**Background**

We sell toys through mass-market shops and want a remote control dancing toy robot: a humanoid figure that a child drives about the floor from a handset. It should appear to walk, slide, turn and dance, swing its arms in time, light its eyes and play songs. Children will also pose it, push it, force its limbs and drop it. It is a cheap product, so cost weighs heavily in every choice.

**Goals**

- It stands 300 mm high.
- It travels at 0.15 m/s or more on smooth indoor floors and turns on the spot.
- The arms swing with the stride. A child who forces an arm does no damage.
- Head, elbows and hands can be posed by hand and stay where they are put.
- The handset gives at least 20 commands, each on its own key, one of which stops all motion.
- It plays for 45 minutes on a charge, at an average draw of 1.5 W from a 3.7 V supply.

**Constraints**

- Volume: 100,000 sets a year.
- Mass: 588 g for the set of robot and handset, batteries included.
- Packing: with its arms hanging, the robot fits a space 270 mm wide and 125 mm deep in the display box.
- Toy safety to EN 71-1 and EN 62115. It survives drops from 850 mm and a 70 N pull or push on any part a child can grip, feet included.
- Batteries can be reached only with a tool, and the fasteners of their covers stay with the covers.
- It charges from a 5 V USB supply and cannot run while it is plugged in.
- No payload: the hands carry nothing.
- Use is indoors and dry, on floors with lint and hair.
- Processes and suppliers are open.

The designer's answer:

Positions are in millimetres. Heights are above the floor, and "ahead" is toward the face.

## What the brief loads

Three cases size the machine:

- driving at 0.15 m/s while swinging both arms
- 70 N on a foot, in the worst direction and at the end of the stride
- a drop from 850 mm

The second case sizes the legs.

## Decisions

**1. The feet never leave the floor.** A true step needs the weight moved over one foot as well as a swinging leg. That means more driven joints, and large soles or a controller to keep the balance. Instead, each boot carries one motor, a driven axle and a free toe roller. Both motors together slide the robot, opposed motors turn it, and alternate pulses push one boot past the other, which reads as walking. Two motors do everything.

**2. A parallelogram keeps each sole level.** A stiff leg hinged only at the hip would tilt a 108 mm sole by 10° and lift one end 19 mm, wheels included. With free pins at both hip and knee, the leg would fold. So a link runs parallel to the thigh, 16 mm ahead of its pivots and 10 mm below them. Hip and knee are 42 mm apart and swing ±10°, so one boot gets 2 × 42 × sin 10° = 14.6 mm ahead of the other. The upper body's weight should fall between hip and link and take up their play.

**3. A rocker makes the thighs swing oppositely.** Without it, the body could drift fore and aft over both boots. Each hip crank has a 5 mm ball, 21.5 mm from the hip, in a fork of one rocker on the pelvis. If 70 N pushes both feet the same way, each ball carries 35 × 42 / 21.5 = 68 N and the rocker's boss 137 N. Ribs tie that boss to the pelvis floor and to the screw boss above.

**4. The stride drives the arms.** A rod runs from a 14 mm throw at each hip to a 7 mm throw at the shoulder, which turns ±10° into about ±20°. Separate arm motors would add mass and cost. A rigid arm would break its rod when forced, so the crank drives the arm through twelve shallow face teeth under a spring of about 14 N. I estimate slip at 60 to 100 mN m, against 33 mN m to hold the arm level. The detent is PA6 on acetal, since it must slide while loaded.

**5. The legs are sized by a pull at the sole.**

- Link force: the worst pull is up and ahead at the toe, where 70 N acts 128 mm from the knee. At the stride's end the link's line passes 14 mm from the knee, so the link takes 70 × 128 / 14 = 640 N.
- Link: the ABS strap is 16 × 4 mm, so it sees 10 MPa. A 3.4 mm strap, thinned by its draft, would buckle at about 630 N, just under its load. At 4 mm it buckles at 630 × (4 / 3.4)³ = 1,026 N. A downward pull stretches it, and its upper eye, thinned by its draft, has on average only 1.18 mm of ABS each side of the shaft: 640 / (2 × 1.18 × 16) = 17 MPa, before the notch effect of the bore, which must still be worked out. If the eye falls short, it must be made thicker.
- Link shaft: the load acts 20 mm outside its seat in the pelvis. A 6 mm shaft sees 640 × 20 / 21.2 = 604 MPa at the seat's mouth, and a little more just inside it. Cold-drawn C45 yields at about 560 MPa and would bend, so the shaft is quenched and tempered 42CrMo4, which costs more and yields at about 900 MPa. A 5 mm shaft would see 1,040 MPa and bend even so.
- Link shaft's seats: straight on the ABS, the shaft would press with roughly 47 MPa, at or past what ABS bears. Rocker and thigh leave too little room to lengthen the seats, so each has a steel bush 10 mm across, which brings the ABS to 47 × 6 / 10 = 28 MPa.
- The hip shaft is the same 6 × 96 mm piece and carries nearly the same load, so it has the same steel.

**6. Four gear stages suit a cheap motor.** A size 130 brushed motor gives about 5,600 rpm and 1.2 mN m at stall on 3.7 V. The train is 8:24 on a crown wheel, then 12:30 three times, which makes 46.9:1.

- Speed: 5,600 / 46.9 = 119 rpm on 28 mm tyres, or 0.175 m/s unloaded.
- Force: 1.2 × 46.9 × 0.65 = 37 mN m at stall, or 2.6 N at the tyres of each boot.
- Need: lifting an arm at 20° takes 11 mN m at the shoulder and 22 at the hip, so 22 / 42 = 0.5 N at the boot, plus friction.
- Grip: a robot of about 600 g puts about 1.6 N on each driven pair, so the tyres need a friction coefficient of about 0.4. They should slip before the motor stalls.

A worm would save stages, but it would lock the wheels when a child pushes the toy. The gears are acetal, and those between motor and axle turn on 2 mm steel pins. The axle runs in greased moulded bores, since rolling bearings aren't needed at 120 rpm and about 1 N a side.

**7. Posed joints hold by rubber rings.** Bare plastic friction fades as parts wear and creep. Neck, elbow and wrist each squeeze O-rings of 1 mm section into 0.8 mm gaps. Seven rings do all five joints.

**8. Power and control.** A 3.7 V, 0.4 Ah pouch cell holds 1.48 Wh, or 59 minutes at 1.5 W. It lies in the back under a cover with a tongue and a captive M2.5 screw in a brass insert. USB charges it and holds the controller in reset. Infrared costs less than radio and needs no pairing, but it needs a line of sight. The receiver and eye lamps sit behind a smoked PC visor that passes both kinds of light. The handset has 22 keys in one silicone mat and takes two AAA cells.

**9. Wires stay near the pivots.** Each motor's pair passes through a slot in the hip crank and down past the knee, with slack at both. Five wires go through the hollow neck, and the arms have none. Leads carry spare length, so they are plugged in with the back shell held 50 mm off.

## Making it at 100,000 a year

- **Shells, wheels and trim:** injection-moulded ABS, with 1.5 mm walls in most shells and 2 mm in the head. Each limb splits on a flat seam, so nearly everything leaves the mould along one line. Side cores form the closed seats of the link shaft's bushes.
- **Gears, cranks, rods, rocker, shoulder axles, toe rollers and elbow links:** moulded acetal, which slides well and keeps its size.
- **Tyres and keypad:** moulded TPE and pressed silicone.
- **Wheel axle:** cold-headed in steps and knurled, so no bore passes over a knurl but its own.
- **Detent springs and boards:** springs coiled from 0.9 mm steel wire, and three FR4 boards.
- **Shared pieces:** both feet take the same gearbox, and both legs the same link.
- **Bought:** motors, cell, speaker, pins, shafts, bushes, O-rings, screws, inserts and cell contacts.

## Order of assembly

1. Press the pinions on, solder the motor leads, load and close the gearboxes, and press on the wheels.
2. Stack each leg in its outer shells, then screw on the inner ones.
3. Build each shoulder axle with spring, detent, crank, rod and hip crank.
4. Press the link shaft's bushes into the front body shell. Fit rocker, link shaft, both linkages and hip shaft in it.
5. Slide on the legs, screw each to its hip crank, and cement the pad over the screw hole.
6. Close the head round the neck and cement its collar to the body. Plug in the leads and close the back.
7. Close the forearms round hands and elbow links, then the upper arms round elbow links and shoulder axles.
8. Fit the cell and its cover. Build the handset and test every key.

For service, the cell comes out by one screw. The body opens by five screws from behind.

## Check against the brief

| Target | Verdict |
|---|---|
| 300 mm high | Met: 300 mm |
| 270 × 125 mm space | Met: about 240 × 109 mm, with feet together and arms hanging |
| 588 g set | Missed: about 727 g estimated, 43 g of it the two shafts |
| 0.15 m/s, turning | Missed while the arms are lifted, and turning is to be tested: 0.175 m/s unloaded, but 0.175 × (1 − 0.5 / 2.6) = 0.14 m/s while the arms are lifted to 20°, so the gear ratio must come down |
| 45 minutes | To be tested: 59 minutes by calculation |
| 20 commands, with stop | To be tested: 22 keys are drawn, one of them meant as stop, but the boards are still drawn bare |
| Arm swing, forced arms | To be tested: slip torque |
| Poses hold | To be tested |
| 70 N | To be tested: by calculation, link and link shaft bear an upward pull at the toe; the thin ABS under the bushes isn't calculated, nor are the notch in the link's upper eye, the head and the hands |
| 850 mm drop | To be tested |
| EN 71-1, EN 62115 | To be tested |
| Eyes and songs | To be tested: the speaker is drawn, but the two eye lamps and the sound memory aren't in the model yet |
| Battery access | Met: captive screws |
| USB charging, no running on it | To be tested: USB is to hold the controller in reset, but the main board is still drawn bare |
| Lint | To be tested: close seams, no seals |
| Low cost | Not costed |

These are the weak spots. The first must be calculated and tried, the last stays open until the buyer answers, and I accept the play:

- The link shaft's bushes have only 3 mm of ABS under their inner ends. The pelvis's sloping lower edge leaves almost none under their outer ends, where a downward pull at the toe presses hardest, with about 47 × 6 × 4 = 1,130 N. An upward one levers the far bush down too. If the sum for this strip falls short, the pelvis's lower edge must be deepened. Whether the pads hold the bushes must be tried with 70 N at the toe, both up and down.
- Play of about 0.6 mm over the 16 mm parallelogram lets a sole tip about 2° when unloaded.
- The excess mass makes the drop test harder.

One question for the buyer: can the set weigh about 727 g? Taking out 139 g would mean thinner shells, which would stand the drop less well.

The sum and trial of the pads, the link's upper eye and the gear ratio hold up the release of the model below, and so does the buyer's answer on mass.

design.py (build123d, millimetres) builds the pieces and their assembly, and ends with product, the parts list, where each made piece names the folder of its shop programs. Its other words: bodies: what moves as one, the first standing still; joins: how the copies of a body hold; joints: a tree, each at 0 in the pose drawn; stops: copies that meet at the end of a range; loops: pins that close a linkage; couples: gears, screws, belts and cables; followers: pushed along until they touch; rolls: how it runs on the floor; springs: their two ends; cables: drawn only; order: each copy with the way it comes from, and how far; show: about six seconds of the product at work; along: threaded on before the wire is fixed; beside: lies by the product; yearly: how many are made in a year; spec: the ratings, loads, sizes and flows of such a product; drives: what moves each axis; tools: tool points with their payload. Part 1 of 3:

FILE: design.py
import math
from bisect import bisect
from functools import cache
from itertools import accumulate

from build123d import *


def span(u0, u1, h0, h1):
    return [(u0, h0), (u1, h0), (u1, h1), (u0, h1)]


def both(half):
    """A symmetric outline from its right half."""
    return [*half, *((-q[0], *q[1:]) for q in half[::-1] if q[0])]


def mirrored(points):
    return [(-q[0], *q[1:]) for q in points]


def about(centre, spots):
    return [(u - centre[0], h - centre[1]) for u, h in spots]


def polar(centre, radius, angle):
    return (centre[0] + radius * math.cos(math.radians(angle)), centre[1] + radius * math.sin(math.radians(angle)))


# The robot faces -y, and +x is its left. Left limbs are drawn; right limbs are their mirror images.
# Every half shell is drawn with its seam on z = 0 and its height along y, and leaves the mould along z.
FRONT, BACK, OUTER, INNER = 1, -1, 1, -1
FACING, FLANKING = Plane.XZ.location, Plane.YZ.location  # stand up what is split front to back, and side to side
ACROSS, UPRIGHT = Plane.YZ, Plane(origin=(0, 0, 0), x_dir=(1, 0, 0), z_dir=(0, 1, 0))  # for features that lie in the seam
WALL = 1.5
DRAFT = math.tan(math.radians(1.2))  # of the ends of a body
LEAN = math.tan(math.radians(3))  # of the flats beside a seam
LINE, LINE_DEPTH = 0.7, 0.35  # moulded panel lines
FAR = 50  # past every wall
# O-rings, squeezed 20%, give the posed joints their friction: endwise at the elbows, and across at neck and wrists, where end play can't slacken them
RING, RING_GAP, RING_STEP, RING_SPIGOT, PEG_PLAY = 1, 0.8, 0.9, 2.4, 0.2
RING_SHELF = (0.6, 2.1)  # from the shoulder under the ring

# ---- tapping screws in moulded bosses: 2.6 x 8 in the shells, 2.6 x 6 with a washer head at the pivots
SCREW, SCREW_LENGTH, SHORT_SCREW, WASHER_HEAD = 2.6, 8, 6, 7
PILOT, PILOT_DEPTH, SHANK_HOLE, PIN_DRAFT = 2.1, 20, 2.9, math.tan(math.radians(0.6))
SMALL_SCREW, SMALL_PILOT, SMALL_HOLE, SMALL_DEPTH = 2, 1.6, 2.3, 0.6  # 2 x 6 for the boards; the room left under the tip
BOSS, WELL, WELL_BOSS, SPIGOT, SEAT = 5.4, 5.4, 8.2, 1.2, 3
REACH = 13  # in the deep shells the back's bosses stand so far past the seam, and the front's are short and cored to the wall

# ---- both battery covers: a tongue at one end, and at the other a sunk captive screw M2.5 in a brass insert
CAPTIVE, CAPTIVE_LENGTH, CAPTIVE_THREAD, CAPTIVE_NECK, CAPTIVE_HEAD = 2.5, 8, 3, 1.9, (5, 2.1)
COVER_THICK, COVER_PLAY, CUP, CUP_SEAT, CUP_DEEP = 1.5, 0.2, 8, 0.7, 2  # the cup that sinks the head hangs under the cover
INSERT, INSERT_LENGTH, INSERT_BOSS, INSERT_TOP = 3.5, 4, 7.4, CUP_DEEP + CAPTIVE_THREAD + 0.3  # the thread leaves the insert before it meets the cup
TONGUE_HALF, TONGUE_OUT, TONGUE_ROOT, TONGUE_THICK = 5, 2.2, 3, 1.3

# ---- legs; places are (y, z). The thigh and the link inside it form a parallelogram that keeps the boot level.
# Shin and foot are one pair of shells: the leg's lower pivot is the knee, and the heel disc is an ornament.
THIGH_X, KNEE_X, BOOT_X = 38, 40, 43
HIP, KNEE, STRIDE = (5, 153), (5, 111), 10
# Made for the toy test's 70 N on a sole: the link takes 640 N at the stride's end (10 MPa, buckling at 1,026 N), and the link shaft about 604 MPa (both shafts yield at 900)
LINK_OFFSET = (-16, -10)  # the upper body's weight lies midway between link and hip, and takes up the play of both
LINK_TOP, LINK_FOOT = [(y + LINK_OFFSET[0], z + LINK_OFFSET[1]) for y, z in (HIP, KNEE)]
LINK_X, LINK_WIDE, LINK_THICK, LINK_EYES = 37, 16, 4, (8, 8.6)
LINK_LIP = [(-1, 6.3), (-5.5, 6.3, 0.5), (-5.5, 9.2, 0.5), (-4.1, 9.2), (-4.1, 7.9), (-1, 7.9)]  # the bar that shows under the knee panel, from the link's foot
SHAFT, SHAFT_LENGTH, SHAFT_BORE, SHAFT_BOSS, LINK_PIN, LINK_PIN_LENGTH, LINK_PIN_X = 6, 96, 6.05, 8.6, 4, 30, 24.9
LINK_POST, END_PLAY = 7.6, 0.3
CHEEK, KNEE_DISC = 14, 29
KNEE_BORE = {OUTER: 8.6, INNER: 8.75}  # 0.15 over the boot's trunnions where they bear
KNEE_MOUTH = {side: CHEEK + 0.4 + side * (KNEE_X - BOOT_X) for side in (OUTER, INNER)}  # the boot's opening for the thigh, from its seam
# rows: height, front, back, half width or (inner, outer), front (flat, bevel), back (flat, bevel)
THIGH = [(102.5, -1, 11, (13, 17), ((10, 14), 3), ((10, 14), 3)), (108, -9, 15, (13.5, 17.5), ((10, 14), 4), ((10, 14), 4)), (112, -19.5, 18, (14.5, 18), ((10.5, 14), 4), ((10, 13), 5)),
         (126, -19.5, 23, (17, 18), ((11.5, 12.5), 6), ((11, 11), 7)), (143, -19.5, 22.5, (19.2, 17), ((13, 10), 7), ((13, 9), 8)),
         (149, -19.3, 21.4, (19.2, 16), ((13.3, 9.5), 7), ((13.3, 8.4), 7.7)), (162, -14.5, 19, (19.2, 14), ((14, 7), 7), ((14, 7), 7)), (166, -7, 15, (16, 10), ((12, 5), 4), ((12, 5), 4))]
THIGH_FORM = dict(edge=3, full=0.35, step=2.6)
THIGH_SCREWS = [(-7, 160.3), (14, 137)]
KNEE_PANEL = both([(10, 0), (8.8, 8), (8.4, 26.5), (6.5, 28.5)])
KNEE_PANEL_AT = Plane(origin=(-17, 113.5, 0.5), x_dir=(0, 0, 1), z_dir=(-1, 0, 0))
THIGH_PAD = both([(11.5, 0), (11.5, 10), (8, 29)])
THIGH_PAD_AT = Plane(origin=(-1, 132.5, 16.9), x_dir=(1, 0, 0), z_dir=(0, 0.145, 1))
BOOT = [(2, -63, 43, 34.3, ((13, 15), (48, 41)), (14, 20)), (4, -64.5, 44, 35, ((13, 15), (49, 42)), (14, 20)), (13, -63.5, 44, 33.5, ((14, 15), (50, 45)), (14, 20)), (16, -55, 44, 32.7, (16, 42), (14, 20)),
        (27, -35, 43.5, 30, (21.5, 25), (13, 19)), (35.5, -19, 43, 27.5, (24, 8), (12, 19)), (38, -18.5, 43, 22.5, (13, 10), (10, 17)), (44, -19.5, 43, 21.7, (11, 11), (10, 17)), (64, -24.5, 44.5, 24, (10, 15), (11, 17)),
        (78, -27, 40, 23.3, (11, 15), (11, 16)), (95, -29.5, 31, (20.5, 18.5), (12, 10), (9, 12)), (100, -22, 27, (20, 17), ((15, 12), 7), (9, 9)), (107.5, -16, 22, (19.8, 15.5), ((16, 12), 4), ((13, 9), 6))]
BOOT_FORM = dict(edge=2.6, full=0.4, crown=0.01, step=2.2)
INSTEP = [(21, -36, -12, 11, (8, 5), (8, 3)), (27.5, -39.5, -12, 12.4, (8.5, 6), (9, 3)), (31.5, -36.5, -12, 12.8, (9, 6), (9, 3)), (45.5, -18.5, -10, 13.2, (10.7, 3), (10, 3))]
BOOT_SCREWS = [(-52, 7.6), (-13, 72.5), (36, 50.5), KNEE]
TOE_LINE, TOE_LINE_HALF = [(-45.3, 23.6), (-43.2, 20)], 5.5  # a short groove across the seam, ahead of the instep
SOLE_LINES = {INNER: [[(-70, 10.8), (-20, 11.4), (-4, 11)]], OUTER: [[(-70, 10.8), (-60.8, 10.8), (-60, 5), (-8, 5)]]}
HEEL, HEEL_DRUM, HEEL_DISC, HEEL_FACE, HEEL_TILT, HEEL_YAW = (13, 30.5), 48, 34, 33.5, 6, 6
SHIN_PANEL = both([(5.3, 0), (5.3, 13), (3.5, 15.5)])
SHIN_PANEL_AT = Plane(origin=(-18.2, 48.6, 0), x_dir=(0, 0, 1), z_dir=(-1, -0.25, 0))

# ---- foot drive: 8:24 on a crown wheel and three times 12:30, 46.9:1
MODULE, SHIFT, BACKLASH = 0.5, 0.3, 0.08
MOTOR_TEETH, CROWN_TEETH, PINION_TEETH, WHEEL_TEETH = 8, 24, 12, 30
GEAR_PITCH, TRAIN_ANGLE = MODULE * (PINION_TEETH + WHEEL_TEETH) / 2 + 0.05, 130
TYRE, TYRE_WIDTH, TYRE_STRETCH, RIM, AXLE_LENGTH = 28, 6, 0.025, 22, 34
AXLE = (25, TYRE / 2)
AXLE_END, AXLE_JOURNAL, AXLE_SEAT, AXLE_COLLAR = 2.5, 3, 3.6, 4.8  # stepped, so that no bore passes over a knurl but its own
THIRD, SECOND, CROWN = [polar(AXLE, k * GEAR_PITCH, TRAIN_ANGLE) for k in (1, 2, 3)]
GEAR_FACE, GEAR_STEP, GEAR_PIN, GEAR_PIN_LENGTH, GEAR_BORE = 2, 2.7, 2, 16, 2.1
CROWN_BACK, SECOND_V = -4, -1
OUTPUT_V = SECOND_V + 2 * GEAR_STEP
MOTOR_D, MOTOR_FLATS, MOTOR_LENGTH, MOTOR_SHAFT, MOTOR_NOSE = 20.1, 15.1, 25, 9, 6.1  # size 130
MOTOR_TAG, LEAD_GRIP = 6.6, 91
MOTOR = (CROWN[0], CROWN[1] + 4.8 + MOTOR_SHAFT)
CASE_IN, CASE_OUT, CASE_WALL = 7.7, 9.2, 1.4
CASE_SCREWS = [polar(SECOND, 13.2, TRAIN_ANGLE + 90), (MOTOR[0] + 14.9, MOTOR[1] + 6)]
CASE_PEGS, CASE_PEG = [CROWN, (MOTOR[0], MOTOR[1] + 19)], 4
WHEEL_V = CASE_OUT + 0.4
ROLLER, ROLLER_D, ROLLER_WIDTH, ROLLER_PIN = (-38, 6), 12, 10, 24
SOLE_WINDOWS = [(AXLE[0], 11.8, WHEEL_V + TYRE_WIDTH + 2.5), (ROLLER[0], 6.6, ROLLER_WIDTH / 2 + 0.4)]  # for the wheels and the roller: place, half length, half width

# ---- stride linkage: hip cranks, rocker, rods
PELVIS_HALF, HUB, HUB_PLAY, HUB_BEARING_X, SHAFT_PAD_X = 18, 20, 0.15, 15, 13.3
BUSH, BUSH_LENGTH = 10, 4  # of steel, pressed into the pelvis: they spread the link shaft's load on the ABS
CRANK_X, CRANK_THICK, HIP_THROW, BALL_THROW, BALL = 9.5, 3, 14, 21.5, 5
BALL_STALK = 3.6
HUB_CIRCLE, HUB_DOWEL, HUB_SLOT, PLUG_WINDOW = 7.4, 2.5, 3.4, (4.2, 6)  # the motor's plug passes the thigh's window, and its lead lies in the hub's open slot
HUB_SCREW, HUB_WIRES, *HUB_DOWELS = [polar(HIP, HUB_CIRCLE, a) for a in (180, 0, 90, 270)]
HUB_END, HUB_PAD = PELVIS_HALF + 1.2, 2.2
ROD_THICK, ROD_WIDE, ROD_EYE, ROD_PIN = 3, 5, 8.6, 5.2
ROCKER_HALF, ROCKER_FORK, ROCKER_THICK = CRANK_X + 2.3, CRANK_X - 3.1, 2.5
ROCKER_V = BALL_THROW - HIP[0]
ROCKER_RIB = 0.9  # the upright ribs of the rocker's boss run on to the pelvis floor and to the screw boss above

# ---- body: chest, waist, belt and pelvis in one pair of shells
# rows: height, half width or (inner, outer), front (deep, flat, bevel), back (deep, flat, bevel)
CHEST = [(183, 35.7, (27.8, 13, 14), (28, 15, 10)), (198, 41, (34, 13, 18), (28, 14, 13)), (210, 45.5, (38, 13, 23), (28, 13, 18)), (214, 48, (38.5, 13, 26), (28, 12, 20)),
         (217, 55.5, (38.7, 9, 35), (28, 9, 28)), (224, 57, (38.5, 14, 38), (28, 14, 29)), (234, 57, (35, 18, 34), (28, 17, 29)), (243, 56.7, (30, 17, 25), (28, 16, 28)),
         (247, 55, (25, 14, 21), (25, 13, 25)), (250, 38, (19, 12, 8), (19, 12, 12))]
CHEST_FORM = dict(edge=3, full=0.2, step=2.8)
CHEST_HEM = both([(0, 187), (22, 187), (27, 190), (33.5, 198), (50, 203), (50, 170), (0, 170)])
CHEST_LINES = [[(8, 211), (22.5, 211), (26.5, 206.7), (38, 206.2), (47, 207.5)], [(31, 238), (33.5, 231), (38, 225), (44, 220), (52, 217.7)]]
WAIST = [(177, 32.2, (24.5, 13, 11), (26.7, 15, 9)), (205, 42, (34.2, 12, 19), (26.7, 12, 15))]
BELT = [(168.7, 36.5, (26.5, 19, 6), (26.5, 17, 8)), (170.5, 38.3, (28.4, 21, 6), (28.7, 18, 9)), (179, 38.3, (28.4, 21, 6), (28.7, 18, 9)), (181.5, 36, (27, 20, 6), (27.4, 18, 8))]
PELVIS = [(135, 16, (16, 12, 4), (15, 11, 4)), (138, PELVIS_HALF, (21, 17, 4), (19, 15, 4)), (158, PELVIS_HALF, (24.5, 20.5, 4), (23, 18, 4)), (174, PELVIS_HALF, (24.5, 20.5, 4), (23, 18, 4))]
APRON = [(133.5, 12.2, (22, 19, 3)), (136, 14, (24.5, 21, 3)), (156, 15.2, (30.5, 27, 3)), (171.5, 15.8, (31.5, 28, 3)), (174.5, 14.3, (29.8, 26, 3))]
BODY_SCREWS = [(-41, 220), (41, 220), (-25, 177), (25, 177), (0, 164)]
CHEST_PANEL = span(-9.7, 9.7, 0, 31)
CHEST_PANEL_AT = Plane(origin=(0, 192, 30.8), x_dir=(1, 0, 0), z_dir=(0, -0.22, 1))
SPEAKER, SPEAKER_D, SPEAKER_V, BACK_V = (0, 227.5), 28, 25.3, 28
CELL, CELL_SIZE, COVER_V = (-6.5, 204.5), (37, 20, 7.5), 37
CELL_BOX, CELL_COVER, CELL_POCKET = [span(u0, u1, CELL[1] - half, CELL[1] + half) for u0, u1, half in ((-32, 32, 13.5), (-27.4, 30.6, 12), (-25.4, 29, 10.4))]
COVER_SCREW, PLUG_BAY = (25, CELL[1]), span(8, 20.6, CELL[1] - 3, CELL[1] + 10.2)  # beside the cell the pocket holds its spare lead, and lies open round the plug
BOARD, MAIN_BOARD, MAIN_BOARD_AT, MAIN_BOARD_V = 1.6, (56, 32), (0, 198), 20.4
MAIN_BOARD_SCREWS, MAIN_BOARD_POST = [(-20.5, 187.5), (20.5, 187.5), (24, 211)], (-23, 211)  # the third screw takes the push on the cell's plug
PORT_PLATE, PORT_V = span(-4, 17.2, 180.6, 193), 28.6  # raised, so that the socket ends flush
SWITCH_AT, SOCKET_AT, LAMP_AT, CELL_PLUG = (-9.5, 186), (3.5, 186), (13, 186), (15, 209)

# ---- collar; its plan is (x, y) at two heights
COLLAR_LOW, COLLAR_TOP, COLLAR_FLOOR, COLLAR_HEM = 222, 266, 245.5, 243.5
COLLAR_PLAN = [((0, -1), 41.6, 1.2), ((0.4, -1), 43.7, 1.5), ((1, 0.03), 45, 23), ((1, 0.8), 39, 15), ((0, 1), 29.5, 7)]  # each facet: outward direction, distance, lean
COLLAR_BIB = [(11, 223.5), (26.5, 233.5), (37.5, COLLAR_HEM)]
COLLAR_RIM = [(-45, 242), (-35.5, 250), (-14, 257.5), (8, 261), (18, 265.3), (35, 265.6)]
COLLAR_DISH = both([(13.5, -38), (25, -32), (25.2, 6.5), (13, 21)])
COLLAR_CORNER = Plane(origin=(28.5, -36, 250), z_dir=(0.62, -0.165, 0.77))  # bevels the front of each side
COLLAR_PLAY, COLLAR_LIP, COLLAR_ROOT, COLLAR_LEDGE = 0.1, 1.3, 0.7, (33, COLLAR_HEM - 1.2)  # each side is cemented in a channel of the body's front: a lip along its flank, a ledge under its hem

# ---- head
NECK_Y, NECK, NECK_LUG, NECK_TURN, CHIN = -8, 15, 10, 30, 248
NECK_TOP, NECK_RING, NECK_BORE = 252.7, 11, 8.4
HEAD = [(CHIN, 12.5, (25.5, 13, 4), (13, 6, 5)), (251.5, 17, (29, 14, 7.5), (18, 7, 9)), (261, 22, (33, 12, 11), (24.5, 9, 13)), (274, 24, (35, 12, 12.5), (27.5, 10, 15)),
        (286, 22.7, (32.5, 11, 12), (26, 9, 14)), (295, 19, (27, 9, 11), (20.5, 7, 12)), (299, 12.5, (18, 6, 7), (13, 5, 8)), (300, 6, (8, 3, 3), (6, 3, 3))]
HEAD_FORM, HEAD_WALL = dict(edge=3.5, full=0.55, crown=0.025, step=3.4, blend=2), 2
VISOR_DEPTH, VISOR_BACK, VENEER = 0.95, 22.3, 1.3
# The visor's horns end blunt, since points would not fill
VISOR = both([(11.7, 279.6), (13.2, 285.7), (13.9, 290.2), (15.8, 289.6), (15.2, 285.3), (13.6, 278), (14, 269), (15.3, 260), (15.3, 254.4), (13.7, 254.4), (12.8, 259), (11, 265.8)])
FACE_LINES = [[(14.6, 289), (16.1, 293.4)], [(10.9, 266.3), (12.2, 261.3), (12.6, 254.5), (11.1, 250.6)]]  # the upper horn runs out, and the chin plate's edge
EAR, EAR_Z, EAR_X = 23.5, 273, 19
HEAD_SCREWS, HEAD_BOSS_CORE, EYE_WINDOW = [(-12.1, 270), (12.1, 270)], 2.8, span(-8.3, 8.3, 267.3, 278.2)
EYE_BOARD, EYE_BOARD_AT, EYE_BOARD_V = (17.5, 32), (0, 273), 23.5
EYE_BOARD_SCREWS = [(0, 261), (0, 285)]

# ---- arms
SHOULDER_X, SHOULDER_Z, SPLAY, ARM_FACE = 77, 232, 20, 57.6
PAULDRON = [(-21, (-14.5, 16.3), (22, 15, 6)), (-14, (-16.7, 17), (25.5, 17.5, 7)), (0, (-17, 16.8), (27.5, 18, 8)), (11.5, (-13.5, 16), (26, 18, 7)),
            (18.7, (-10.5, 14), (20, 13.5, 6)), (22.3, (-7, 9.5), (9.5, 5, 3))]  # the same in front and behind
PAULDRON_FORM = dict(edge=3, full=0.6, crown=0.01, step=2.4, blend=2)
PAULDRON_HEM = [(-20, -19.5), (-6, -19.5), (3, -15), (10, -13.5), (13, -18), (22, -19), (22, -30), (-20, -30)]
PAULDRON_LINES = [[(12.2, -1.9), (4.8, -9.8), (-3.9, -16.5)]]
BICEPS = [(-32, (-11, 12), (11.8, 7, 5), (15, 9, 6)), (-29, (-12.7, 14.3), (16, 10.5, 6), (18, 11, 7)), (-8, (-12.7, 14.3), (22.5, 15, 6), (21.5, 14, 7))]
BICEPS_LINES = [[(-10.5, -25.7), (-4, -25), (10, -22.4)]]
CAP_WIDTH, CAP_THICK, CAP_END = 11.6, 1.1, 0
CAP_BACK = 7  # ends on the flat of the top, so that the back shell still comes off
UPPER_ARM_SCREWS = [(-0.5, 10), (4.5, -12)]
ELBOW, FOREARM_SPLAY, ELBOW_BEND, ELBOW_RANGE = (89.5, -10, 192), 7, 8, 70
ELBOW_WIDTH, ELBOW_BARREL, ELBOW_PEG, TENON, TENON_HEAD = 16, 11, 6, 7, 14.2
FOREARM = [(-62, (-14, 17), (12, 4, 7), (21, 12, 8)), (-55, (-18.5, 21.5), (16, 4, 9), (26, 15, 10)), (-40, (-21, 24), (18.5, 4, 12), (30, 17, 11)), (-20, (-20, 23.3), (17, 4, 12), (31, 18, 11)),
           (-2, (-18, 20.8), (12.5, 4, 9), (30, 18, 10)), (4.5, (-12.5, 17), (6, 3, 5), (23, 15, 7))]
FOREARM_FORM = dict(edge=4, full=0.7, crown=0.03, step=2.6)
ELBOW_CUFF = [(-9.5, (-20.4, 23.3), (16.3, 4, 10.5), (32, 19, 11)), (-2.5, (-19.7, 22.5), (14.3, 4, 10), (31.7, 19, 10.5))]
CUFF_NOTCH = [(7, -11), (16, -1.5), (30, -1.5), (30, -11)]  # the cuff rises into the guard
WRIST_CUFF = [(-60, (-17, 20.3), (15, 4, 8.5), (24.3, 14, 9.5)), (-51, (-21.4, 24.4), (18.9, 4, 10.5), (29.2, 16, 11)), (-45.6, (-21.4, 24.4), (19, 4, 10.8), (29.7, 16, 11))]
WRIST_NOTCH = [(-30, -47.8), (8, -47.8), (17, -44), (-30, -44)]  # the cuff steps up on the outer side
ELBOW_GUARD = [(-3.5, (13.5, 23), (11.5, 5, 3.4), (26, 20, 3.4)), (8.5, (14, 22.5), (9.5, 5, 3.2), (23, 18, 3.2)), (13, (14.6, 21), (6.5, 3.5, 2.4), (17, 13, 2.4))]
FOREARM_SCREWS = [(0, -14), (0, -49)]
WRIST, WRIST_TURN = (1, -62.4), 90
WRIST_PEG, WRIST_FLANGE, WRIST_TOP, WRIST_RING, WRIST_LUG = 9, 13, 4.3, 6, 4.4
# hand rows: height, front, back, half width, front (flat, bevel), back (flat, bevel)
HAND = [(-30.7, -15, 4, 4.5, (2, 3), (2, 3)), (-25, -18, 7, 8.2, (5, 4), (5, 4)), (-13, -18.5, 7.5, 8.9, (5, 5), (6, 5)), (-3, -15, 7, 7.9, (5, 4), (5, 4)), (0, -13, 6.3, 6.7, (4, 3), (4, 3))]
FINGERS = [(0, 0, -30.2, -23.3), (-25.5, 0.8, -29.6, -25.5), (-28, 1.6, -29, -26.1)]  # sections through all four: reach, narrowing, under, over
FINGER_FRONT, FINGER_PITCH, FINGER_GROOVE = -16.3, 5.1, 0.9
FINGER_ENDS = [(-5, -28.1), (5, -22), (5, -30), (-5, -30)]  # the last two are shorter
THUMB = [(0, span(-17, -11.8, -12.4, -3.5)), (-15, span(-16.6, -12.4, -11.4, -4.8)), (-19.5, span(-16.3, -12.7, -11.1, -7.6))]
KNUCKLE = span(-20.2, -12, -24.7, -13.5)

# ---- shoulder detent, along x from the middle
JOURNAL, SPLINE, SPLINE_FLATS, CRANK_SEAT, AXLE_SQUARE = 11, 7.4, 5.8, 5.4, 9
AXLE_TIP, SPLINE_X, SPRING_X, FLANGE_X, FLANGE_THICK = 13.8, 22.4, 42, 60, 2.4
AXLE_FLANGE, THRUST_X, THRUST_THICK = JOURNAL + 6, 54.45, 2.25  # a collar inside the chest's wall takes a pull on the arm: 70 N is 0.6 MPa
SHOULDER_THROW, CRANK_HUB, CRADLE_X = 7, 12, 16.8
DETENT_TEETH, DETENT_X, DETENT_HIGH, DETENT_BACK = 12, 21, 0.5, 26.5  # shallow flanks, so that the detent lifts while the torque presses it on the axle's flats
SPRING_WIRE, SPRING_OUTER, SPRING_COILS, SPRING_FREE = 0.9, 10.5, 5, 24.5  # 14 N: the arm slips at about 80 mN m, over twice what its weight asks
ROD_FOOT, ROD_TOP = (HIP[0] - HIP_THROW, HIP[1]), (SHOULDER_THROW, SHOULDER_Z)

# ---- remote
REMOTE_AT, REMOTE_TURN, REMOTE_WALL, KEY_FACE, REMOTE_BACK = (107.8, -104.6), -64, 1.7, 10, 15
REMOTE = [(0, 30, (KEY_FACE - 2, 4, 4), (11, 6, 4)), (3, 37.5, (KEY_FACE, 4, 6), (13, 5, 8)), (12, 49, (KEY_FACE, 3, 9), (REMOTE_BACK, 3, 14)), (26, 56.7, (KEY_FACE, 3, 11), (REMOTE_BACK, 3, 17)),
          (48, 59.3, (KEY_FACE, 3, 12), (REMOTE_BACK, 3, 18)), (95.5, 59.5, (KEY_FACE, 3, 12), (REMOTE_BACK, 3, 18)), (98, 57.5, (KEY_FACE, 3, 12), (REMOTE_BACK - 2, 3, 16)),
          (102.7, 35, (KEY_FACE - 0.5, 4, 9), (10, 4, 9)), (105.5, 12, (KEY_FACE - 3, 4, 4), (6.5, 4, 4))]
REMOTE_FORM = dict(edge=3, full=0.8, step=3)
RIGHT_KEYS = [*(span(u - 6.8, u + 6.8, h - 3.6, h + 3.6) for u, h in ((35.2, 82.4), (35.4, 71.6), (35.4, 60.8), (33.2, 49.8), (30.5, 39.2))),
              [(17, 75), (7.6, 67), (7.6, 58), (17, 50)], [(14.5, 35.3), (9, 35.3), (1.5, 31.8), (1.5, 28.7), (14.5, 28.7)], [(36, 31), (23.5, 31), (10.5, 16.8), (23, 16.8)]]
MIDDLE_KEYS = [both([(4, 80.3, 12), (11.3, 82.3, 1.4), (11.3, 85.7, 1.4), (4, 87.7, 12)]), both([(6.6, 68.9), (16, 76.8)]), span(-6, 6, 57.6, 67.4), both([(16, 48.2), (6.6, 56.1)]),
               both([(0, 35.3), (10.3, 39.7), (10.3, 44.5)]), both([(5, 17.7), (9, 21.5), (5, 25.3)])]
BEZEL = both([(7, 78.2, 24), (17.3, 81.7, 2.6), (17.3, 86.3, 2.6), (7, 89.8, 24)])  # round the oval key
KEYS = [*MIDDLE_KEYS, *RIGHT_KEYS, *map(mirrored, RIGHT_KEYS)]
KEY_CENTRES = [(sum(q[0] for q in key) / len(key), sum(q[1] for q in key) / len(key)) for key in KEYS]
KEY_ROOM, KEY_TOP, KEYPAD_V, KEYPAD_THICK, KEY_STROKE = 0.22, KEY_FACE + 1.3, 3.6, 1.5, 0.6
KEY_WEB, KEY_WEB_THICK = 1.4, 0.6  # about 4 N closes a key
PILL, PILL_THICK = 3.5, 0.5  # of conductive rubber, laid in the keypad's mould
KEYPAD = both([(30, 13), (45, 27), (45, 92)])
REMOTE_BOARD, REMOTE_BOARD_SCREWS = 1.2, [(-23, 87.5), (23, 87.5), (-21, 40), (21, 40)]
REMOTE_SCREWS = [(-50.5, 90), (50.5, 90), (-37, 13), (37, 13)]
TOP_INSERT = both([(14.5, 98.5), (16, 99.5), (14.8, 101.7), (19, 103), (19, 110)])
INSERT_DEPTH, TRIM_LINE = 0.75, [(30.5, 2.5), (25, 7), (-25, 7), (-30.5, 2.5)]
EMITTER_H, EMITTER_LEADS = 103.4, 89  # height of the emitter's flange, and of its holes in the board
BAY, BAY_SIZE, BAY_FLOOR = (0, 50), (49.4, 22.4), 2.6  # two AAA cells, 10.5 x 44.5
DOOR, DOOR_SCREW = span(-35, 35, BAY[1] - 14, BAY[1] + 14), (30, BAY[1])
AAA, AAA_LENGTH, CONTACT = 10.3, 44.3, 0.3
AAA_V, AAA_ROWS = -BAY_FLOOR - AAA / 2 - 0.1, (BAY[1] + BAY_SIZE[1] / 4, BAY[1] - BAY_SIZE[1] / 4)
CONTACT_SLOT, CONTACT_LIP, CONTACT_BARB = 0.6, 1.4, 0.5  # the plates slide in behind lips, and a barb on each tag springs out under the floor


# ---------------------------------------------------------------- sculpted half bodies
def outline(u0, u1, deep, flat0, bevel0, flat1, bevel1):
    """Corners of half a section: from the seam at u0 up a flat, along a bevel, over the crown and down to the seam at u1."""
    return [(u0, 0), (u0 + LEAN * flat0, flat0), (u0 + bevel0, deep), (u1 - bevel1, deep), (u1 - LEAN * flat1, flat1), (u1, 0)]


def inset(cage, wall, ends):
    """The cage of rows (z, corners) moved inward by a wall; ends: how far its bottom and its top move in."""
    moved = []
    for i, (z, corners) in enumerate(cage):
        sides = []
        for j, (a, b) in enumerate(zip(corners, corners[1:])):
            n = Vector(a[1] - b[1], b[0] - a[0]).normalized()
            reach = lambda c: n.dot(Vector(*c[j]) + Vector(*c[j + 1])) / 2
            slopes = [(reach(cage[k][1]) - reach(corners)) / (cage[k][0] - z) for k in (i - 1, i + 1) if 0 <= k < len(cage)]
            sides.append((n, reach(corners), slopes))
        tilts = [sum(slopes) / sum(math.hypot(1, s) for s in slopes) for _, _, slopes in sides]
        rise = ends[0] if i == 0 else -ends[1] if i == len(cage) - 1 else wall * (max(tilts) + min(tilts)) * 0.7
        lines = [(n, h + (min if wall > 0 else max)(s * rise - wall * math.hypot(1, s) for s in slopes)) for n, h, slopes in sides]
        lines = [(Vector(0, 1), 0), *lines, (Vector(0, 1), 0)]
        moved.append((z + rise, [((h * m.Y - g * n.Y) / n.cross(m).Z, (g * n.X - h * m.X) / n.cross(m).Z) for (n, h), (m, g) in zip(lines, lines[1:])]))
    return moved


def poles(corners, edge, full, crown):
    """Control points of a section: corners rounded over edge, bevels swelled by full (1: elliptic), the crown arched."""
    c = [Vector(*p) for p in corners]
    near = lambda a, b: a + (b - a) * min(edge / (b - a).length, 0.36)
    arch = lambda p: p + Vector(0, crown * (p.X - c[2].X) * (c[3].X - p.X) / (c[3].X - c[2].X) * 4)

    def bevel(flat, top):
        knee = Vector(flat.X + (top.X - flat.X) * 0.06, top.Y - (top.Y - flat.Y) * 0.06)
        return [near(a, b) * (1 - full) + (a + (knee - a) * 0.5) * full for a, b in ((flat, top), (top, flat))]

    return [c[0], near(c[1], c[0]), c[1], *bevel(c[1], c[2]), c[2], *map(arch, (near(c[2], c[3]), (c[2] + c[3]) / 2, near(c[3], c[2]))),
            c[3], *bevel(c[4], c[3])[::-1], c[4], near(c[4], c[5]), c[5]]


def lofted(rows, side, wall=0, ends=None, edge=2.5, full=0, crown=0, step=2.6, blend=1):
    """Half a body on one side of its seam, through rows (height, u0, u1, deep, flat0, bevel0, flat1, bevel1).
    With a wall: the room inside it. The rows are evened to steps and blended, and both ends lean in by the draft."""
    cage = [(z, outline(*sizes)) for z, *sizes in rows]
    if wall:
        cage = inset(cage, wall, ends or (wall, wall))
    nets = [[Vector(p.X, p.Y, z) for p in poles(corners, max(edge - wall / 2, 1), full, crown)] for z, corners in cage]
    run = [0, *accumulate(math.hypot(b[0] - a[0], max(abs(b[1] - a[1]), abs(b[2] - a[2]))) for a, b in zip(rows, rows[1:]))]
    count, even = max(round(run[-1] / step), 4), []
    for k in range(count + 1):
        i = min(bisect(run, run[-1] * k / count), len(rows) - 1)
        t = (run[-1] * k / count - run[i - 1]) / (run[i] - run[i - 1])
        even.append([a + (b - a) * t for a, b in zip(nets[i - 1], nets[i])])
    for _ in range(blend):
        even = [even[0], *([(a + b * 4 + c) / 6 for a, b, c in zip(*three)] for three in zip(even, even[1:], even[2:])), even[-1]]
    sections, low, high = [], even[0][0].Z, even[-1][0].Z
    for net in even:
        tilt = DRAFT * (1 - 2 * (net[0].Z - low) / (high - low))
        points = [Vector(p.X, p.Z + tilt * p.Y, side * p.Y) for p in net]
        curve = Edge.make_bspline(points, [0] * 3 + list(range(len(points) - 2)) + [len(points) - 3] * 3, 3)
        sections.append(Wire([curve, Edge.make_line(points[-1], points[0])]))
    return Solid.make_loft(sections)


def facing(rows, side, wall=0, **form):
    """A front or back half. Rows: height, half width or (x0, x1), front (deep, flat, bevel), back."""
    laid = [(z, *(wide if isinstance(wide, tuple) else (-wide, wide)), *(half := halves[0 if side == FRONT else -1]), *half[1:]) for z, wide, *halves in rows]
    return lofted(laid, side, wall, **form)


def flanking(rows, side, wall=0, **form):
    """An outer or inner half of the left leg. Rows: height, y0, y1, half width or (inner, outer), front (flat, bevel), back."""
    laid = [(z, y0, y1, wide[side == OUTER] if isinstance(wide, tuple) else wide, *(f[side == OUTER] if isinstance(f, tuple) else f for f in (*front, *back))) for z, y0, y1, wide, front, back in rows]
    return lofted(laid, side, wall, **form)


# ---------------------------------------------------------------- plain features
def rod(at, d, v0, v1, lean=0, plane=Plane.XY):
    """A round feature from v0 to v1 along the plane's normal, d across at v0; its side leans out by so many degrees."""
    base = Plane(plane.from_local_coords((*at, v0)), x_dir=Vector(0.6, 0.8, 0).transform(plane.reverse_transform, is_direction=True), z_dir=plane.z_dir * math.copysign(1, v1 - v0))
    length = abs(v1 - v0)
    return Solid.make_cone(d / 2, d / 2 + length * math.tan(math.radians(lean)), length, base) if lean else Solid.make_cylinder(d / 2, length, base)


def grown(points, by):
    """A polygon with its sides moved out."""
    p = [Vector(*q[:2]) for q in points]
    turn = math.copysign(1, sum(a.cross(b).Z for a, b in zip(p, p[1:] + p[:1])))
    out = [Vector((b - a).Y, -(b - a).X).normalized() * turn for a, b in zip(p, p[1:] + p[:1])]
    return [(*tuple(c + (m + n) * (by / (1 + m.dot(n))))[:2], *q[2:]) for c, m, n, q in zip(p, out[-1:] + out, out, points)]


def profile(points, r=0):
    """A polygon as a face, its corners rounded by r, or by a corner's own third number."""
    with BuildSketch() as sketch:
        Polygon(*[q[:2] for q in points], align=None)
        for radius in {(*q, r)[2] for q in points} - {0}:
            spots = [Vector(*q[:2]) for q in points if (*q, r)[2] == radius]
            fillet([v for v in sketch.vertices() if any((Vector(v) - s).length < 1e-4 for s in spots)], radius)
    return sketch.face()


def prism(points, v0, v1, lean=0, r=0, plane=Plane.XY):
    """A polygon drawn from v0 to v1 along the plane's normal; its sides lean out by so many degrees."""
    first = plane.offset(v0) * profile(points, r)
    if not lean:
        return Solid.extrude(first, plane.z_dir * (v1 - v0))
    last = plane.offset(v1) * profile(grown(points, abs(v1 - v0) * math.tan(math.radians(lean))), r)
    return Solid.make_loft([first.outer_wire(), last.outer_wire()], ruled=True)


def turned(points, at=(0, 0), side=1, plane=Plane.XY):
    """A profile of (radius, height) turned about the plane's normal."""
    face = Plane.XZ * profile([(q[0], side * q[1], *q[2:]) for q in points])
    return plane * Pos(*at) * Rot(0, 0, 53) * Solid.revolve(face, 360, Axis.Z)


def stroke(line, width):
    """The outline of a line of that width."""
    p = [Vector(*q) for q in line]
    out = [Vector((b - a).Y, -(b - a).X).normalized() for a, b in zip(p, p[1:])]
    shift = [(m + n) * (width / 2 / (1 + m.dot(n))) for m, n in zip(out[:1] + out, out + out[-1:])]
    return [tuple(c + s)[:2] for c, s in zip(p, shift)] + [tuple(c - s)[:2] for c, s in zip(p, shift)][::-1]


def join(*shapes):
    add(list(shapes))


def cut(*shapes):
    add(list(shapes), mode=Mode.SUBTRACT)


def panel_lines(lines, floor, side):
    """Cutters for shallow seam lines along the pull, down to the surface floor."""
    return [s for line in lines for s in prism(stroke(line, LINE), -side, side * FAR).cut(floor).solids()]


# ---------------------------------------------------------------- screwed half shells
def wells(spots, side, reach=0):
    """Holes for the screws' heads and shanks, from the outside; reach: how far their bosses stand past the seam."""
    seat = SEAT - reach
    return [turned([(0, -1 - reach), (SHANK_HOLE / 2, -1 - reach), (SHANK_HOLE / 2, seat), (WELL / 2, seat), (WELL / 2 + 0.6, seat + FAR), (0, seat + FAR)], at, side) for at in spots]


def well_bosses(spots, side, reach=0):
    """Bosses round the wells, each with a socket for the other half's spigot."""
    points = [(BOSS / 2 + 0.1, -1), (WELL_BOSS / 2, -1), (WELL_BOSS / 2 + 0.6, FAR), (0, FAR), (0, SPIGOT), (BOSS / 2 + 0.1, SPIGOT)]
    return [turned([(r, v - reach) for r, v in points], at, side) for at in spots]


def boss_ends(spots, side):
    """What stands past the seam of well bosses that reach into the other half."""
    return [boss.cut(well).intersect(rod(at, 2 * WELL_BOSS, 0, -side * REACH)).solid() for at, boss, well in zip(spots, well_bosses(spots, side, REACH), wells(spots, side, REACH))]


def well_pins(spots):
    """What fills those wells, down to the seats of the screws."""
    return [well.intersect(rod(at, 2 * WELL_BOSS, REACH - SEAT, -FAR)).solid() for at, well in zip(spots, wells(spots, BACK, REACH))]


def pilot_bosses(spots, side, start=0, d=BOSS):
    """Bosses from the wall to start, with tapered holes that the screws cut their threads in."""
    tip = [(d / 2 - 0.3, start), (d / 2, start + 0.3)] if start else [(d / 2, start)]
    return [turned([(PILOT / 2, start), *tip, (d / 2 + 0.6, FAR), (0, FAR), (0, start + PILOT_DEPTH), (PILOT / 2 - PIN_DRAFT * PILOT_DEPTH, start + PILOT_DEPTH)], at, side) for at in spots]


def shell_bosses(spots, side):
    """The bosses of a deep shell."""
    return pilot_bosses(spots, side, REACH - SPIGOT) if side == FRONT else well_bosses(spots, side, REACH)


def board_bosses(spots, side, start):
    return [rod(at, BOSS - 0.6, side * start, side * FAR, 0.7) for at in spots]


def board_pilots(spots, side, start, board, room=SMALL_DEPTH):
    return [rod(at, SMALL_PILOT, side * start, side * (start + SHORT_SCREW - board + room), -0.6) for at in spots]


def spigots(spots, side):
    return [turned([(PILOT / 2, 0), (BOSS / 2, 0), (BOSS / 2, 0.3 - SPIGOT), (BOSS / 2 - 0.3, -SPIGOT), (PILOT / 2 + 0.15, -SPIGOT)], at, side) for at in spots]


def sockets(spots, side, start, pin, d, depth, cored_to=0, lead=0.15):
    """Posts from the wall to start, each with a seat of that depth for a pin or peg, and a narrower hole on to cored_to."""
    mouth, foot = pin / 2 + 0.02 + PIN_DRAFT * depth, pin / 2 + 0.02
    rest = [(0, cored_to), (foot - 0.4 - PIN_DRAFT * (cored_to - start - depth), cored_to), (foot - 0.4, start + depth)] if cored_to else [(0, start + depth)]
    return [turned([(mouth + lead, start), (d / 2, start), (d / 2 + 0.6, FAR), (0, FAR), *rest, (foot, start + depth), (mouth, start + 2 * lead)], at, side) for at in spots]


def bore(d, v0, v1):
    """A moulded bore with a lead-in at each end."""
    return turned([(0, v0), (d / 2 + 0.2, v0), (d / 2, v0 + 0.3), (d / 2, v1 - 0.3), (d / 2 + 0.2, v1), (0, v1)])


def split_bore(d, v0, v1, lead, at=(0, 0)):
    """A bore that two pins form, which meet at z = 0, where it is d across; a lead-in at each end."""
    ends = [[(d / 2 + abs(v) * PIN_DRAFT * 0.9, v - math.copysign(lead, v)), (d / 2 + abs(v) * PIN_DRAFT + lead * 0.6, v), (0, v)] for v in (v0, v1)]
    return turned([*ends[0][::-1], (d / 2, 0), *ends[1]], at)


def rib(u0, u1, h0, h1, side, start=0):
    return prism(span(u0, u1, h0, h1), side * start, side * FAR, 0.6)


def ring_spigot(d, base):
    """The profile of a stepped spigot for a friction ring of that bore."""
    return [(d / 2 + 0.5, base), (d / 2 + 0.48, base + RING_STEP), (d / 2, base + RING_STEP), (d / 2 - 0.015, base + RING_SPIGOT - 0.3), (d / 2 - 0.2, base + RING_SPIGOT), (0, base + RING_SPIGOT)]


def crossing(u0, u1, h, d, v=0):
    """A round seat that lies along x, in the seam or v off it."""
    return rod((h, v), d, u0, u1, plane=ACROSS)


def face_teeth(count, sections, root, tip, turn=0):
    """Teeth on the face of a wheel, through sections (radius, width at the root, width at the tip)."""
    tooth = Solid.make_loft([Wire.make_polygon([(r, -low / 2, root), (r, low / 2, root), (r, top / 2, tip), (r, -top / 2, tip)]) for r, low, top in sections], ruled=True)
    return [Rot(0, 0, turn + 360 * k / count) * tooth for k in range(count)]


def tooth_width(teeth, shift, radius):
    """Thickness of an involute tooth at that radius."""
    pressure = math.radians(20)
    involute = lambda a: math.tan(a) - a
    half = (math.pi / 2 + 2 * shift * math.tan(pressure) - BACKLASH / MODULE / 2) / teeth + involute(pressure)
    return 2 * radius * (half - involute(math.acos(min(MODULE * teeth / 2 * math.cos(pressure) / radius, 1))))


def spur(teeth, shift, v0, v1):
    """An involute gear of 20 degrees, with a tooth on +x."""
    pitch = MODULE * teeth / 2
    root, tip = pitch + MODULE * (shift - 1.25), pitch + MODULE * (shift + 0.95)
    start = max(pitch * math.cos(math.radians(20)), root)
    with BuildPart() as gear:
        with BuildSketch(Plane.XY.offset(v0)):
            with BuildLine():
                for k in range(teeth):
                    on = lambda r, way, k=k: polar((0, 0), r, 360 * k / teeth + way * math.degrees(tooth_width(teeth, shift, r) / 2 / r))
                    for way in (-1, 1):
                        if start > root:
                            Line(on(root, way), on(start, way))
                        ThreePointArc(on(start, way), on((start + tip) / 2, way), on(tip, way))
                    Line(on(tip, -1), on(tip, 1))
                    Line(on(root, 1), on(root, -1, k + 1))
            make_face()
        extrude(amount=v1 - v0)
    return gear.part


def cored(skin, core, proud=()):
    """A moulding: its outer body, less what the core forms, with what stands past the seam."""
    with BuildPart() as shell:
        add(skin)
        cut(core)
        if proud:
            join(*proud)
    return shell.part


def opposite(part, about):
    """The same piece for the robot's right side."""
    with BuildPart() as image:
        add(part)
        mirror(about=about, mode=Mode.REPLACE)
    return image.part


def battery_cover(points, screw, hole):
    """A cover on z = 0, with its tongue at the -x end and the cup for its captive screw. The cup's floor is tapped M2.5: the screw is run through it once, and then hangs there by its neck."""
    end, h = points[0][0], screw[1]
    with BuildPart() as cover:
        add(prism(points, 0, COVER_THICK, -3, 3))
        join(prism(span(end - TONGUE_OUT, end + TONGUE_ROOT, h - TONGUE_HALF, h + TONGUE_HALF), 0, -TONGUE_THICK, -8, 1), rod(screw, CUP, 0, -CUP_DEEP, -3))
        cut(rod(screw, CAPTIVE_HEAD[0] + 0.5, -CUP_SEAT, COVER_THICK, 2), rod(screw, hole, -CUP_SEAT, -CUP_DEEP))
    return cover.part


def tongue_window(points, ledge):
    """The window in a back shell's ledge through which a cover's tongue hooks under the wall."""
    end, h = points[0][0], (points[0][1] + points[2][1]) / 2
    return prism(span(end - TONGUE_OUT - 0.7, end + TONGUE_ROOT + 1.4, h - TONGUE_HALF - 0.3, h + TONGUE_HALF + 0.3), -ledge - 0.1, -ledge + 12, 1)


def insert_hole(at, ledge):
    """Room for the captive screw's thread when it is undone, and under that the seat of its insert."""
    foot = INSERT_TOP + INSERT_LENGTH
    points = [(0, 0), (2.15, 0), (2.05, INSERT_TOP), (INSERT / 2, INSERT_TOP), (INSERT / 2 - 0.02, foot), (1.4, foot), (1.4, foot + 1), (0, foot + 1)]
    return turned([(r, deep - ledge) for r, deep in points], at)


def inlay(points, r, side_high, crown, flange=0, bevel=1.6):
    """A hollow coloured panel on z = 0: straight sides, a bevelled crown, and a flange under it if it is trapped."""
    slope = -math.degrees(math.atan2(bevel, crown))
    with BuildPart() as panel:
        join(prism(points, 0, side_high, r=r), prism(points, side_high, side_high + crown, slope, r))
        if flange:
            join(prism([(u, max(h, 0.5)) for u, h in grown(points, flange)], -1, 0, r=r))
        cut(prism(grown(points, -1.4), -1, side_high + crown - 1.5, -8, r / 2))
    return panel.part


# ---------------------------------------------------------------- legs
@cache
def thigh_half(side):
    cheek = CHEEK + side * (KNEE_X - THIGH_X)
    seat = HUB_END - THIGH_X
    rim = KNEE_DISC / 2 + 0.7
    reach, middle = math.hypot(*LINK_OFFSET), math.degrees(math.atan2(*LINK_OFFSET[::-1]))
    swing = STRIDE + math.degrees(math.asin(SHAFT / 2 / reach))
    along = lambda r, *angles: [polar(HIP, r, middle + a) for a in angles]
    stop_slot = [*along(reach + SHAFT / 2 + 0.5, -swing, -STRIDE / 2, STRIDE / 2, swing), *along(reach - SHAFT / 2 - 0.4, swing, -swing)]
    guide, shaft_end = reach - LINK_EYES[1] / 2 - 1, SHAFT_LENGTH / 2 + END_PLAY - THIGH_X
    with BuildPart() as skin:
        add(flanking(THIGH, side, **THIGH_FORM))
        cut(rod(KNEE, 2 * rim, side * cheek, side * FAR, 2), prism(span(-17, 25, 98, KNEE[1] - 1), side * cheek, side * FAR, 2))  # room for the boot's knee disc
        if side == INNER:
            cut(*wells(THIGH_SCREWS, side), rod(HIP, HUB + 0.3, seat, -FAR), rod(HIP, SHAFT_BORE + 0.8, seat, seat + 0.7, -35))
        else:
            cut(prism(grown(THIGH_PAD, 0.45), 0, 8, r=2.5, plane=THIGH_PAD_AT))
    with BuildPart() as core:
        add(flanking(THIGH, side, WALL, **THIGH_FORM))
        cut(rod(KNEE, 2 * (rim + WALL), side * (cheek - WALL), side * FAR, 2), prism(span(-25, 25, 98, KNEE[1] + 0.7), side * (cheek - WALL), side * FAR, 2))
        join(prism([(-15, 115), (-15, 104), (-4, 98), (1, 98), (1, 115)], 0, cheek - WALL - 2.8 if side == OUTER else LINK_X - LINK_WIDE / 2 - THIGH_X - 0.8, -2))  # mouth for the link and the wires
        join(prism(grown(both([(KNEE_PANEL[0][0], -6), *KNEE_PANEL[:4]]), 0.1), -3.5, 8, r=1, plane=KNEE_PANEL_AT), prism(grown(KNEE_PANEL, 1.1), -3, 0.05, r=1, plane=KNEE_PANEL_AT))
        cut(rod(KNEE, 16.4, side * (cheek - 3), side * FAR, 1))
        join(rod(KNEE, KNEE_BORE[side], 0, side * FAR))  # runs on the boot's trunnion
        if side == INNER:
            cut(*well_bosses(THIGH_SCREWS, side), rod(HIP, HUB + 1, seat + HUB_PAD, -FAR, 2), rod(HIP, SHAFT_BOSS, seat + 6, -FAR, 0.6))
            join(rod(HIP, SHAFT_BORE, seat, 0, 0.6), *[rod(at, HUB_DOWEL + 0.1, 0, -FAR) for at in HUB_DOWELS], rod(HUB_SCREW, SHANK_HOLE, 0, -FAR))
            join(prism(span(*(HUB_WIRES[0] + way * PLUG_WINDOW[0] / 2 for way in (-1, 1)), *(HIP[1] + way * PLUG_WINDOW[1] / 2 for way in (-1, 1))), seat - 1, 0, 1, 0.6))
            join(prism(stop_slot, -12, -FAR / 2, -0.6, 2.4))  # the link shaft passes here, and its ends stop the stride
        else:
            cut(prism(grown(THIGH_PAD, 1.6), -1.4, 8, r=3, plane=THIGH_PAD_AT))
            cut(*pilot_bosses(THIGH_SCREWS, side), *sockets([HIP], side, 3, SHAFT + 0.02, SHAFT_BOSS, shaft_end - 3, 20, lead=0.5))
            cut(*[rib(HIP[0] - 0.55, HIP[0] + 0.55, HIP[1] + way * 3.8, HIP[1] + way * 9, side, 4.5) for way in (1, -1)])
            cut(prism(stroke(along(reach, -swing + 4, 0, swing - 4), 1.1), shaft_end, FAR / 2, 0.6))  # keeps the link shaft in, with 16 mm of it in each eye
            cut(prism(stroke([*along(guide, -STRIDE, 0, STRIDE, swing + 6.5), *along(reach, swing + 8)], 1.1), 1, FAR / 2, 0.6))  # guides the link's eye onto its shaft
            join(rod(HUB_SCREW, WELL, 0, FAR))  # for the hub's screw and its driver, under the pad
    return skin.part, core.part, spigots(THIGH_SCREWS, side) if side == OUTER else []


def make_left_thigh_outer():
    return cored(*thigh_half(OUTER))


def make_left_thigh_inner():
    return cored(*thigh_half(INNER))


def make_right_thigh_outer():
    return opposite(make_left_thigh_outer(), Plane.XY)


def make_right_thigh_inner():
    return opposite(make_left_thigh_inner(), Plane.XY)


def heel_face(side):
    back, up = (math.tan(math.radians(a)) for a in (HEEL_YAW, HEEL_TILT))
    return Plane(origin=(*HEEL, side * HEEL_FACE), x_dir=(1, 0, -side * back), z_dir=(back, up, side))

def heel_drum(side, wall=0):
    face, r = heel_face(side), HEEL_DRUM / 2 - wall
    rings = [(Plane((*HEEL, 0), (1, 0, 0), (0, 0, side)), r + 1.2), (face.offset(-5 - wall / 3), r), (face.offset(-2.4 - wall * 0.8), r - 1.3), (face.offset(-wall * 1.5), r - 5 + wall / 2)]
    return Solid.make_loft([Wire.make_circle(radius, plane).rotate(Axis(plane.origin, plane.z_dir), side * 53) for plane, radius in rings], ruled=True)


@cache
def boot_half(side):
    cheek, disc = KNEE_MOUTH[side], KNEE_DISC / 2
    post = END_PLAY + LINK_WIDE / 2 + side * (LINK_X - BOOT_X)  # where the link's post starts
    pin_end = LINK_PIN_LENGTH / 2 + 0.1 + side * (LINK_PIN_X + LINK_PIN_LENGTH / 2 - BOOT_X)
    with BuildPart() as skin:
        add(flanking(BOOT, side, **BOOT_FORM))
        cut(*panel_lines(SOLE_LINES[side], flanking(BOOT, side, LINE_DEPTH, **BOOT_FORM), side))
        cut(prism(stroke(TOE_LINE, 1.2), 0, side * TOE_LINE_HALF, -1).cut(flanking(BOOT, side, LINE_DEPTH, **BOOT_FORM)))
        join(flanking(INSTEP, side, edge=2, full=0.3, step=2))
        join(heel_drum(side))
        join(turned([(0, 0), (disc + 1.1, 0), (disc - 0.2, cheek + 5, 2.5), (6, cheek + 7, 12), (0, cheek + 7)], KNEE, side))
        cut(rod((0, 0), HEEL_DISC + 0.7, -0.8, 3, HEEL_TILT + HEEL_YAW - 1, heel_face(side)))
        if side == INNER:
            cut(*wells(BOOT_SCREWS, side))
    with BuildPart() as core:
        add(flanking(BOOT, side, WALL, **BOOT_FORM))
        join(flanking(INSTEP, side, WALL, edge=2, full=0.3, step=2))
        join(heel_drum(side, WALL))
        join(prism([(-24, 105.4), (-15, 105.4), (-13.5, 103), (19, 103), (24, 110), (24, 130), (-24, 130)], 0, side * cheek, -2))  # mouth for the thigh
        join(turned([(0, cheek - 1), (disc - 1.7, cheek - 1), (disc - 1.9, cheek + 3.5), (6, cheek + 5.2), (0, cheek + 5.2)], KNEE, side))
        join(*[prism(span(y - half, y + half, -2, 7), 0, side * deep, -3) for y, half, deep in SOLE_WINDOWS])
        join(prism(grown(SHIN_PANEL, 0.1), -2, 8, r=1, plane=SHIN_PANEL_AT))
        cut(*sockets([ROLLER], side, ROLLER_WIDTH / 2 + 0.4, GEAR_PIN, 5.2, (ROLLER_PIN - ROLLER_WIDTH) / 2, 22), *sockets(CASE_PEGS, side, CASE_OUT + 0.1, CASE_PEG, 6.8, 4.3, 35))
        cut(*sockets([LINK_FOOT], side, post, LINK_PIN, LINK_POST, pin_end - post, 30, lead=0.3))
        cut(rib(CROWN[0] - 0.6, CROWN[0] + 0.6, CROWN[1] + 2.9, CROWN[1] + 9, side, CASE_OUT + 1.5), rib(LINK_FOOT[0] - 0.6, LINK_FOOT[0] + 0.6, LINK_FOOT[1] - 13, LINK_FOOT[1] - 3.2, side, post + 1))  # gussets under load
        cut(rib(MOTOR[0] - 4, MOTOR[0] + 4, LEAD_GRIP - 0.6, LEAD_GRIP + 0.6, side))  # its notch holds the motor's leads, so that they don't flex at the solder
        if side == OUTER:
            join(prism(span(MOTOR[0] - 0.53, MOTOR[0] + 0.53, LEAD_GRIP - 2, LEAD_GRIP + 2), 0, 2.5, -0.6))
        if side == INNER:
            cut(*well_bosses(BOOT_SCREWS, side))
        else:
            cut(*pilot_bosses(BOOT_SCREWS[:-1], side))
            cut(*pilot_bosses([KNEE], side, d=WELL_BOSS))
    return skin.part, core.part, spigots(BOOT_SCREWS, side) if side == OUTER else []


def make_left_boot_outer():
    return cored(*boot_half(OUTER))


def make_left_boot_inner():
    return cored(*boot_half(INNER))


def make_right_boot_outer():
    return opposite(make_left_boot_outer(), Plane.XY)


def make_right_boot_inner():
    return opposite(make_left_boot_inner(), Plane.XY)


def make_knee_panel():
    return inlay(KNEE_PANEL, 1, 3, 2.2, flange=1)


def make_shin_panel():
    return inlay(SHIN_PANEL, 1, 2.4, 1, flange=1, bevel=0.8)


def make_thigh_pad():
    with BuildPart() as pad:
        add(prism(THIGH_PAD, 0, 2, -15, 2.5))
    return pad.part


def make_heel_disc():
    with BuildPart() as disc:
        add(turned([(0, 0), (HEEL_DISC / 2, 0), (HEEL_DISC / 2, 1.8, 0.8), (0, 1.8)]))
        cut(prism(span(-HEEL_DISC, HEEL_DISC, -0.6, 0.6), 1.3, 2))
    return disc.part


def make_leg_link():
    """A strap with an eye at each end, drawn from its middle; both legs take the same one."""
    eyes, half = [(0, 0), (0, HIP[1] - KNEE[1])], LINK_WIDE / 2
    with BuildPart() as link:
        for end in (half, -half):
            join(prism(span(-LINK_THICK / 2, LINK_THICK / 2, *(h for _, h in eyes)), 0, end, -0.6), prism(LINK_LIP, 0, end, -0.6), *[rod(at, d, 0, end, -0.6) for at, d in zip(eyes, LINK_EYES)])
        cut(*[split_bore(pin + 0.08, -half, half, lead, at) for at, pin, lead in zip(eyes, (LINK_PIN, SHAFT), (0.5, 0.8))])
    return link.part


# ---------------------------------------------------------------- foot drive
def train_outline(radius):
    return [polar(end, radius * math.sqrt(2), TRAIN_ANGLE + a) for end, turns in ((AXLE, (135, 225)), (CROWN, (315, 45))) for a in turns]


@cache
def gearbox_half(side):
    room, motor, bearing = MODULE * WHEEL_TEETH / 2 + 1.1, MOTOR_D / 2 + 0.1, AXLE_JOURNAL / 2 + 0.05
    y, front, end = MOTOR[0], MOTOR[1], MOTOR[1] + MOTOR_LENGTH
    gears = {CROWN: (CROWN_BACK, SECOND_V + GEAR_FACE + 0.2), **{at: (v - 2, v + GEAR_STEP + GEAR_FACE + 0.2) for at, v in ((SECOND, SECOND_V), (THIRD, SECOND_V + GEAR_STEP))}}
    with BuildPart() as skin:
        add(prism(train_outline(room + CASE_WALL), 0, side * CASE_OUT, -1, room + 0.8))
        join(prism(span(y - motor - CASE_WALL, y + motor + CASE_WALL, CROWN[1] + 1, end + CASE_WALL + 0.2), 0, side * CASE_OUT, -1, 2))
        join(*[rod(at, WELL_BOSS, 0, side * SEAT, -1) for at in CASE_SCREWS])
        join(*[turned([(0.9, CASE_OUT), (CASE_PEG / 2, CASE_OUT), (CASE_PEG / 2, CASE_OUT + 2.6), (CASE_PEG / 2 - 0.3, CASE_OUT + 3), (0.95, CASE_OUT + 3)], at, side) for at in CASE_PEGS])
        if side == OUTER:
            join(*[rod(at, BOSS, SEAT, 6.5, -1) for at in CASE_SCREWS])
    with BuildPart() as core:
        add(prism(train_outline(room), 0, side * CASE_IN, -1, room - 0.6))
        join(prism(span(y - motor, y + motor, CROWN[1] + 2.4, front - CASE_WALL), 0, side * CASE_IN, -1, 0.8))
        join(prism(span(y - motor, y + motor, front - 0.12, end + 0.2), 0, side * CASE_IN, -0.7, 0.4))
        join(rod((y, 0), MOTOR_NOSE + 0.1, front - 2, front, plane=UPRIGHT), prism(span(y - 8.2, y + 8.2, end - 1, end + 3), 0, side * 3.4, -3))
        for at, ends in gears.items():
            start = side * ends[side > 0] + 0.15
            cut(*sockets([at], side, start, GEAR_PIN, 4.2, GEAR_PIN_LENGTH / 2 + 0.15 - start))
            join(rod(at, GEAR_PIN + 0.04, side * CASE_IN, side * (GEAR_PIN_LENGTH / 2 + 0.15)))
        join(turned([(0, CASE_IN - 0.3), (bearing + 0.5, CASE_IN - 0.3), (bearing, CASE_IN + 0.3), (bearing, FAR), (0, FAR)], AXLE, side))  # greased; the axle turns at 120 rpm under 1 N a side
        for at in CASE_SCREWS:
            join(*([rod(at, PILOT, 0, 8, -0.6)] if side == OUTER else [rod(at, BOSS + 0.2, 0, -SPIGOT), rod(at, SHANK_HOLE, 0, -8)]))
    return skin.part, core.part, spigots(CASE_SCREWS, side) if side == OUTER else []


def make_gearbox_case():
    return cored(*gearbox_half(OUTER))
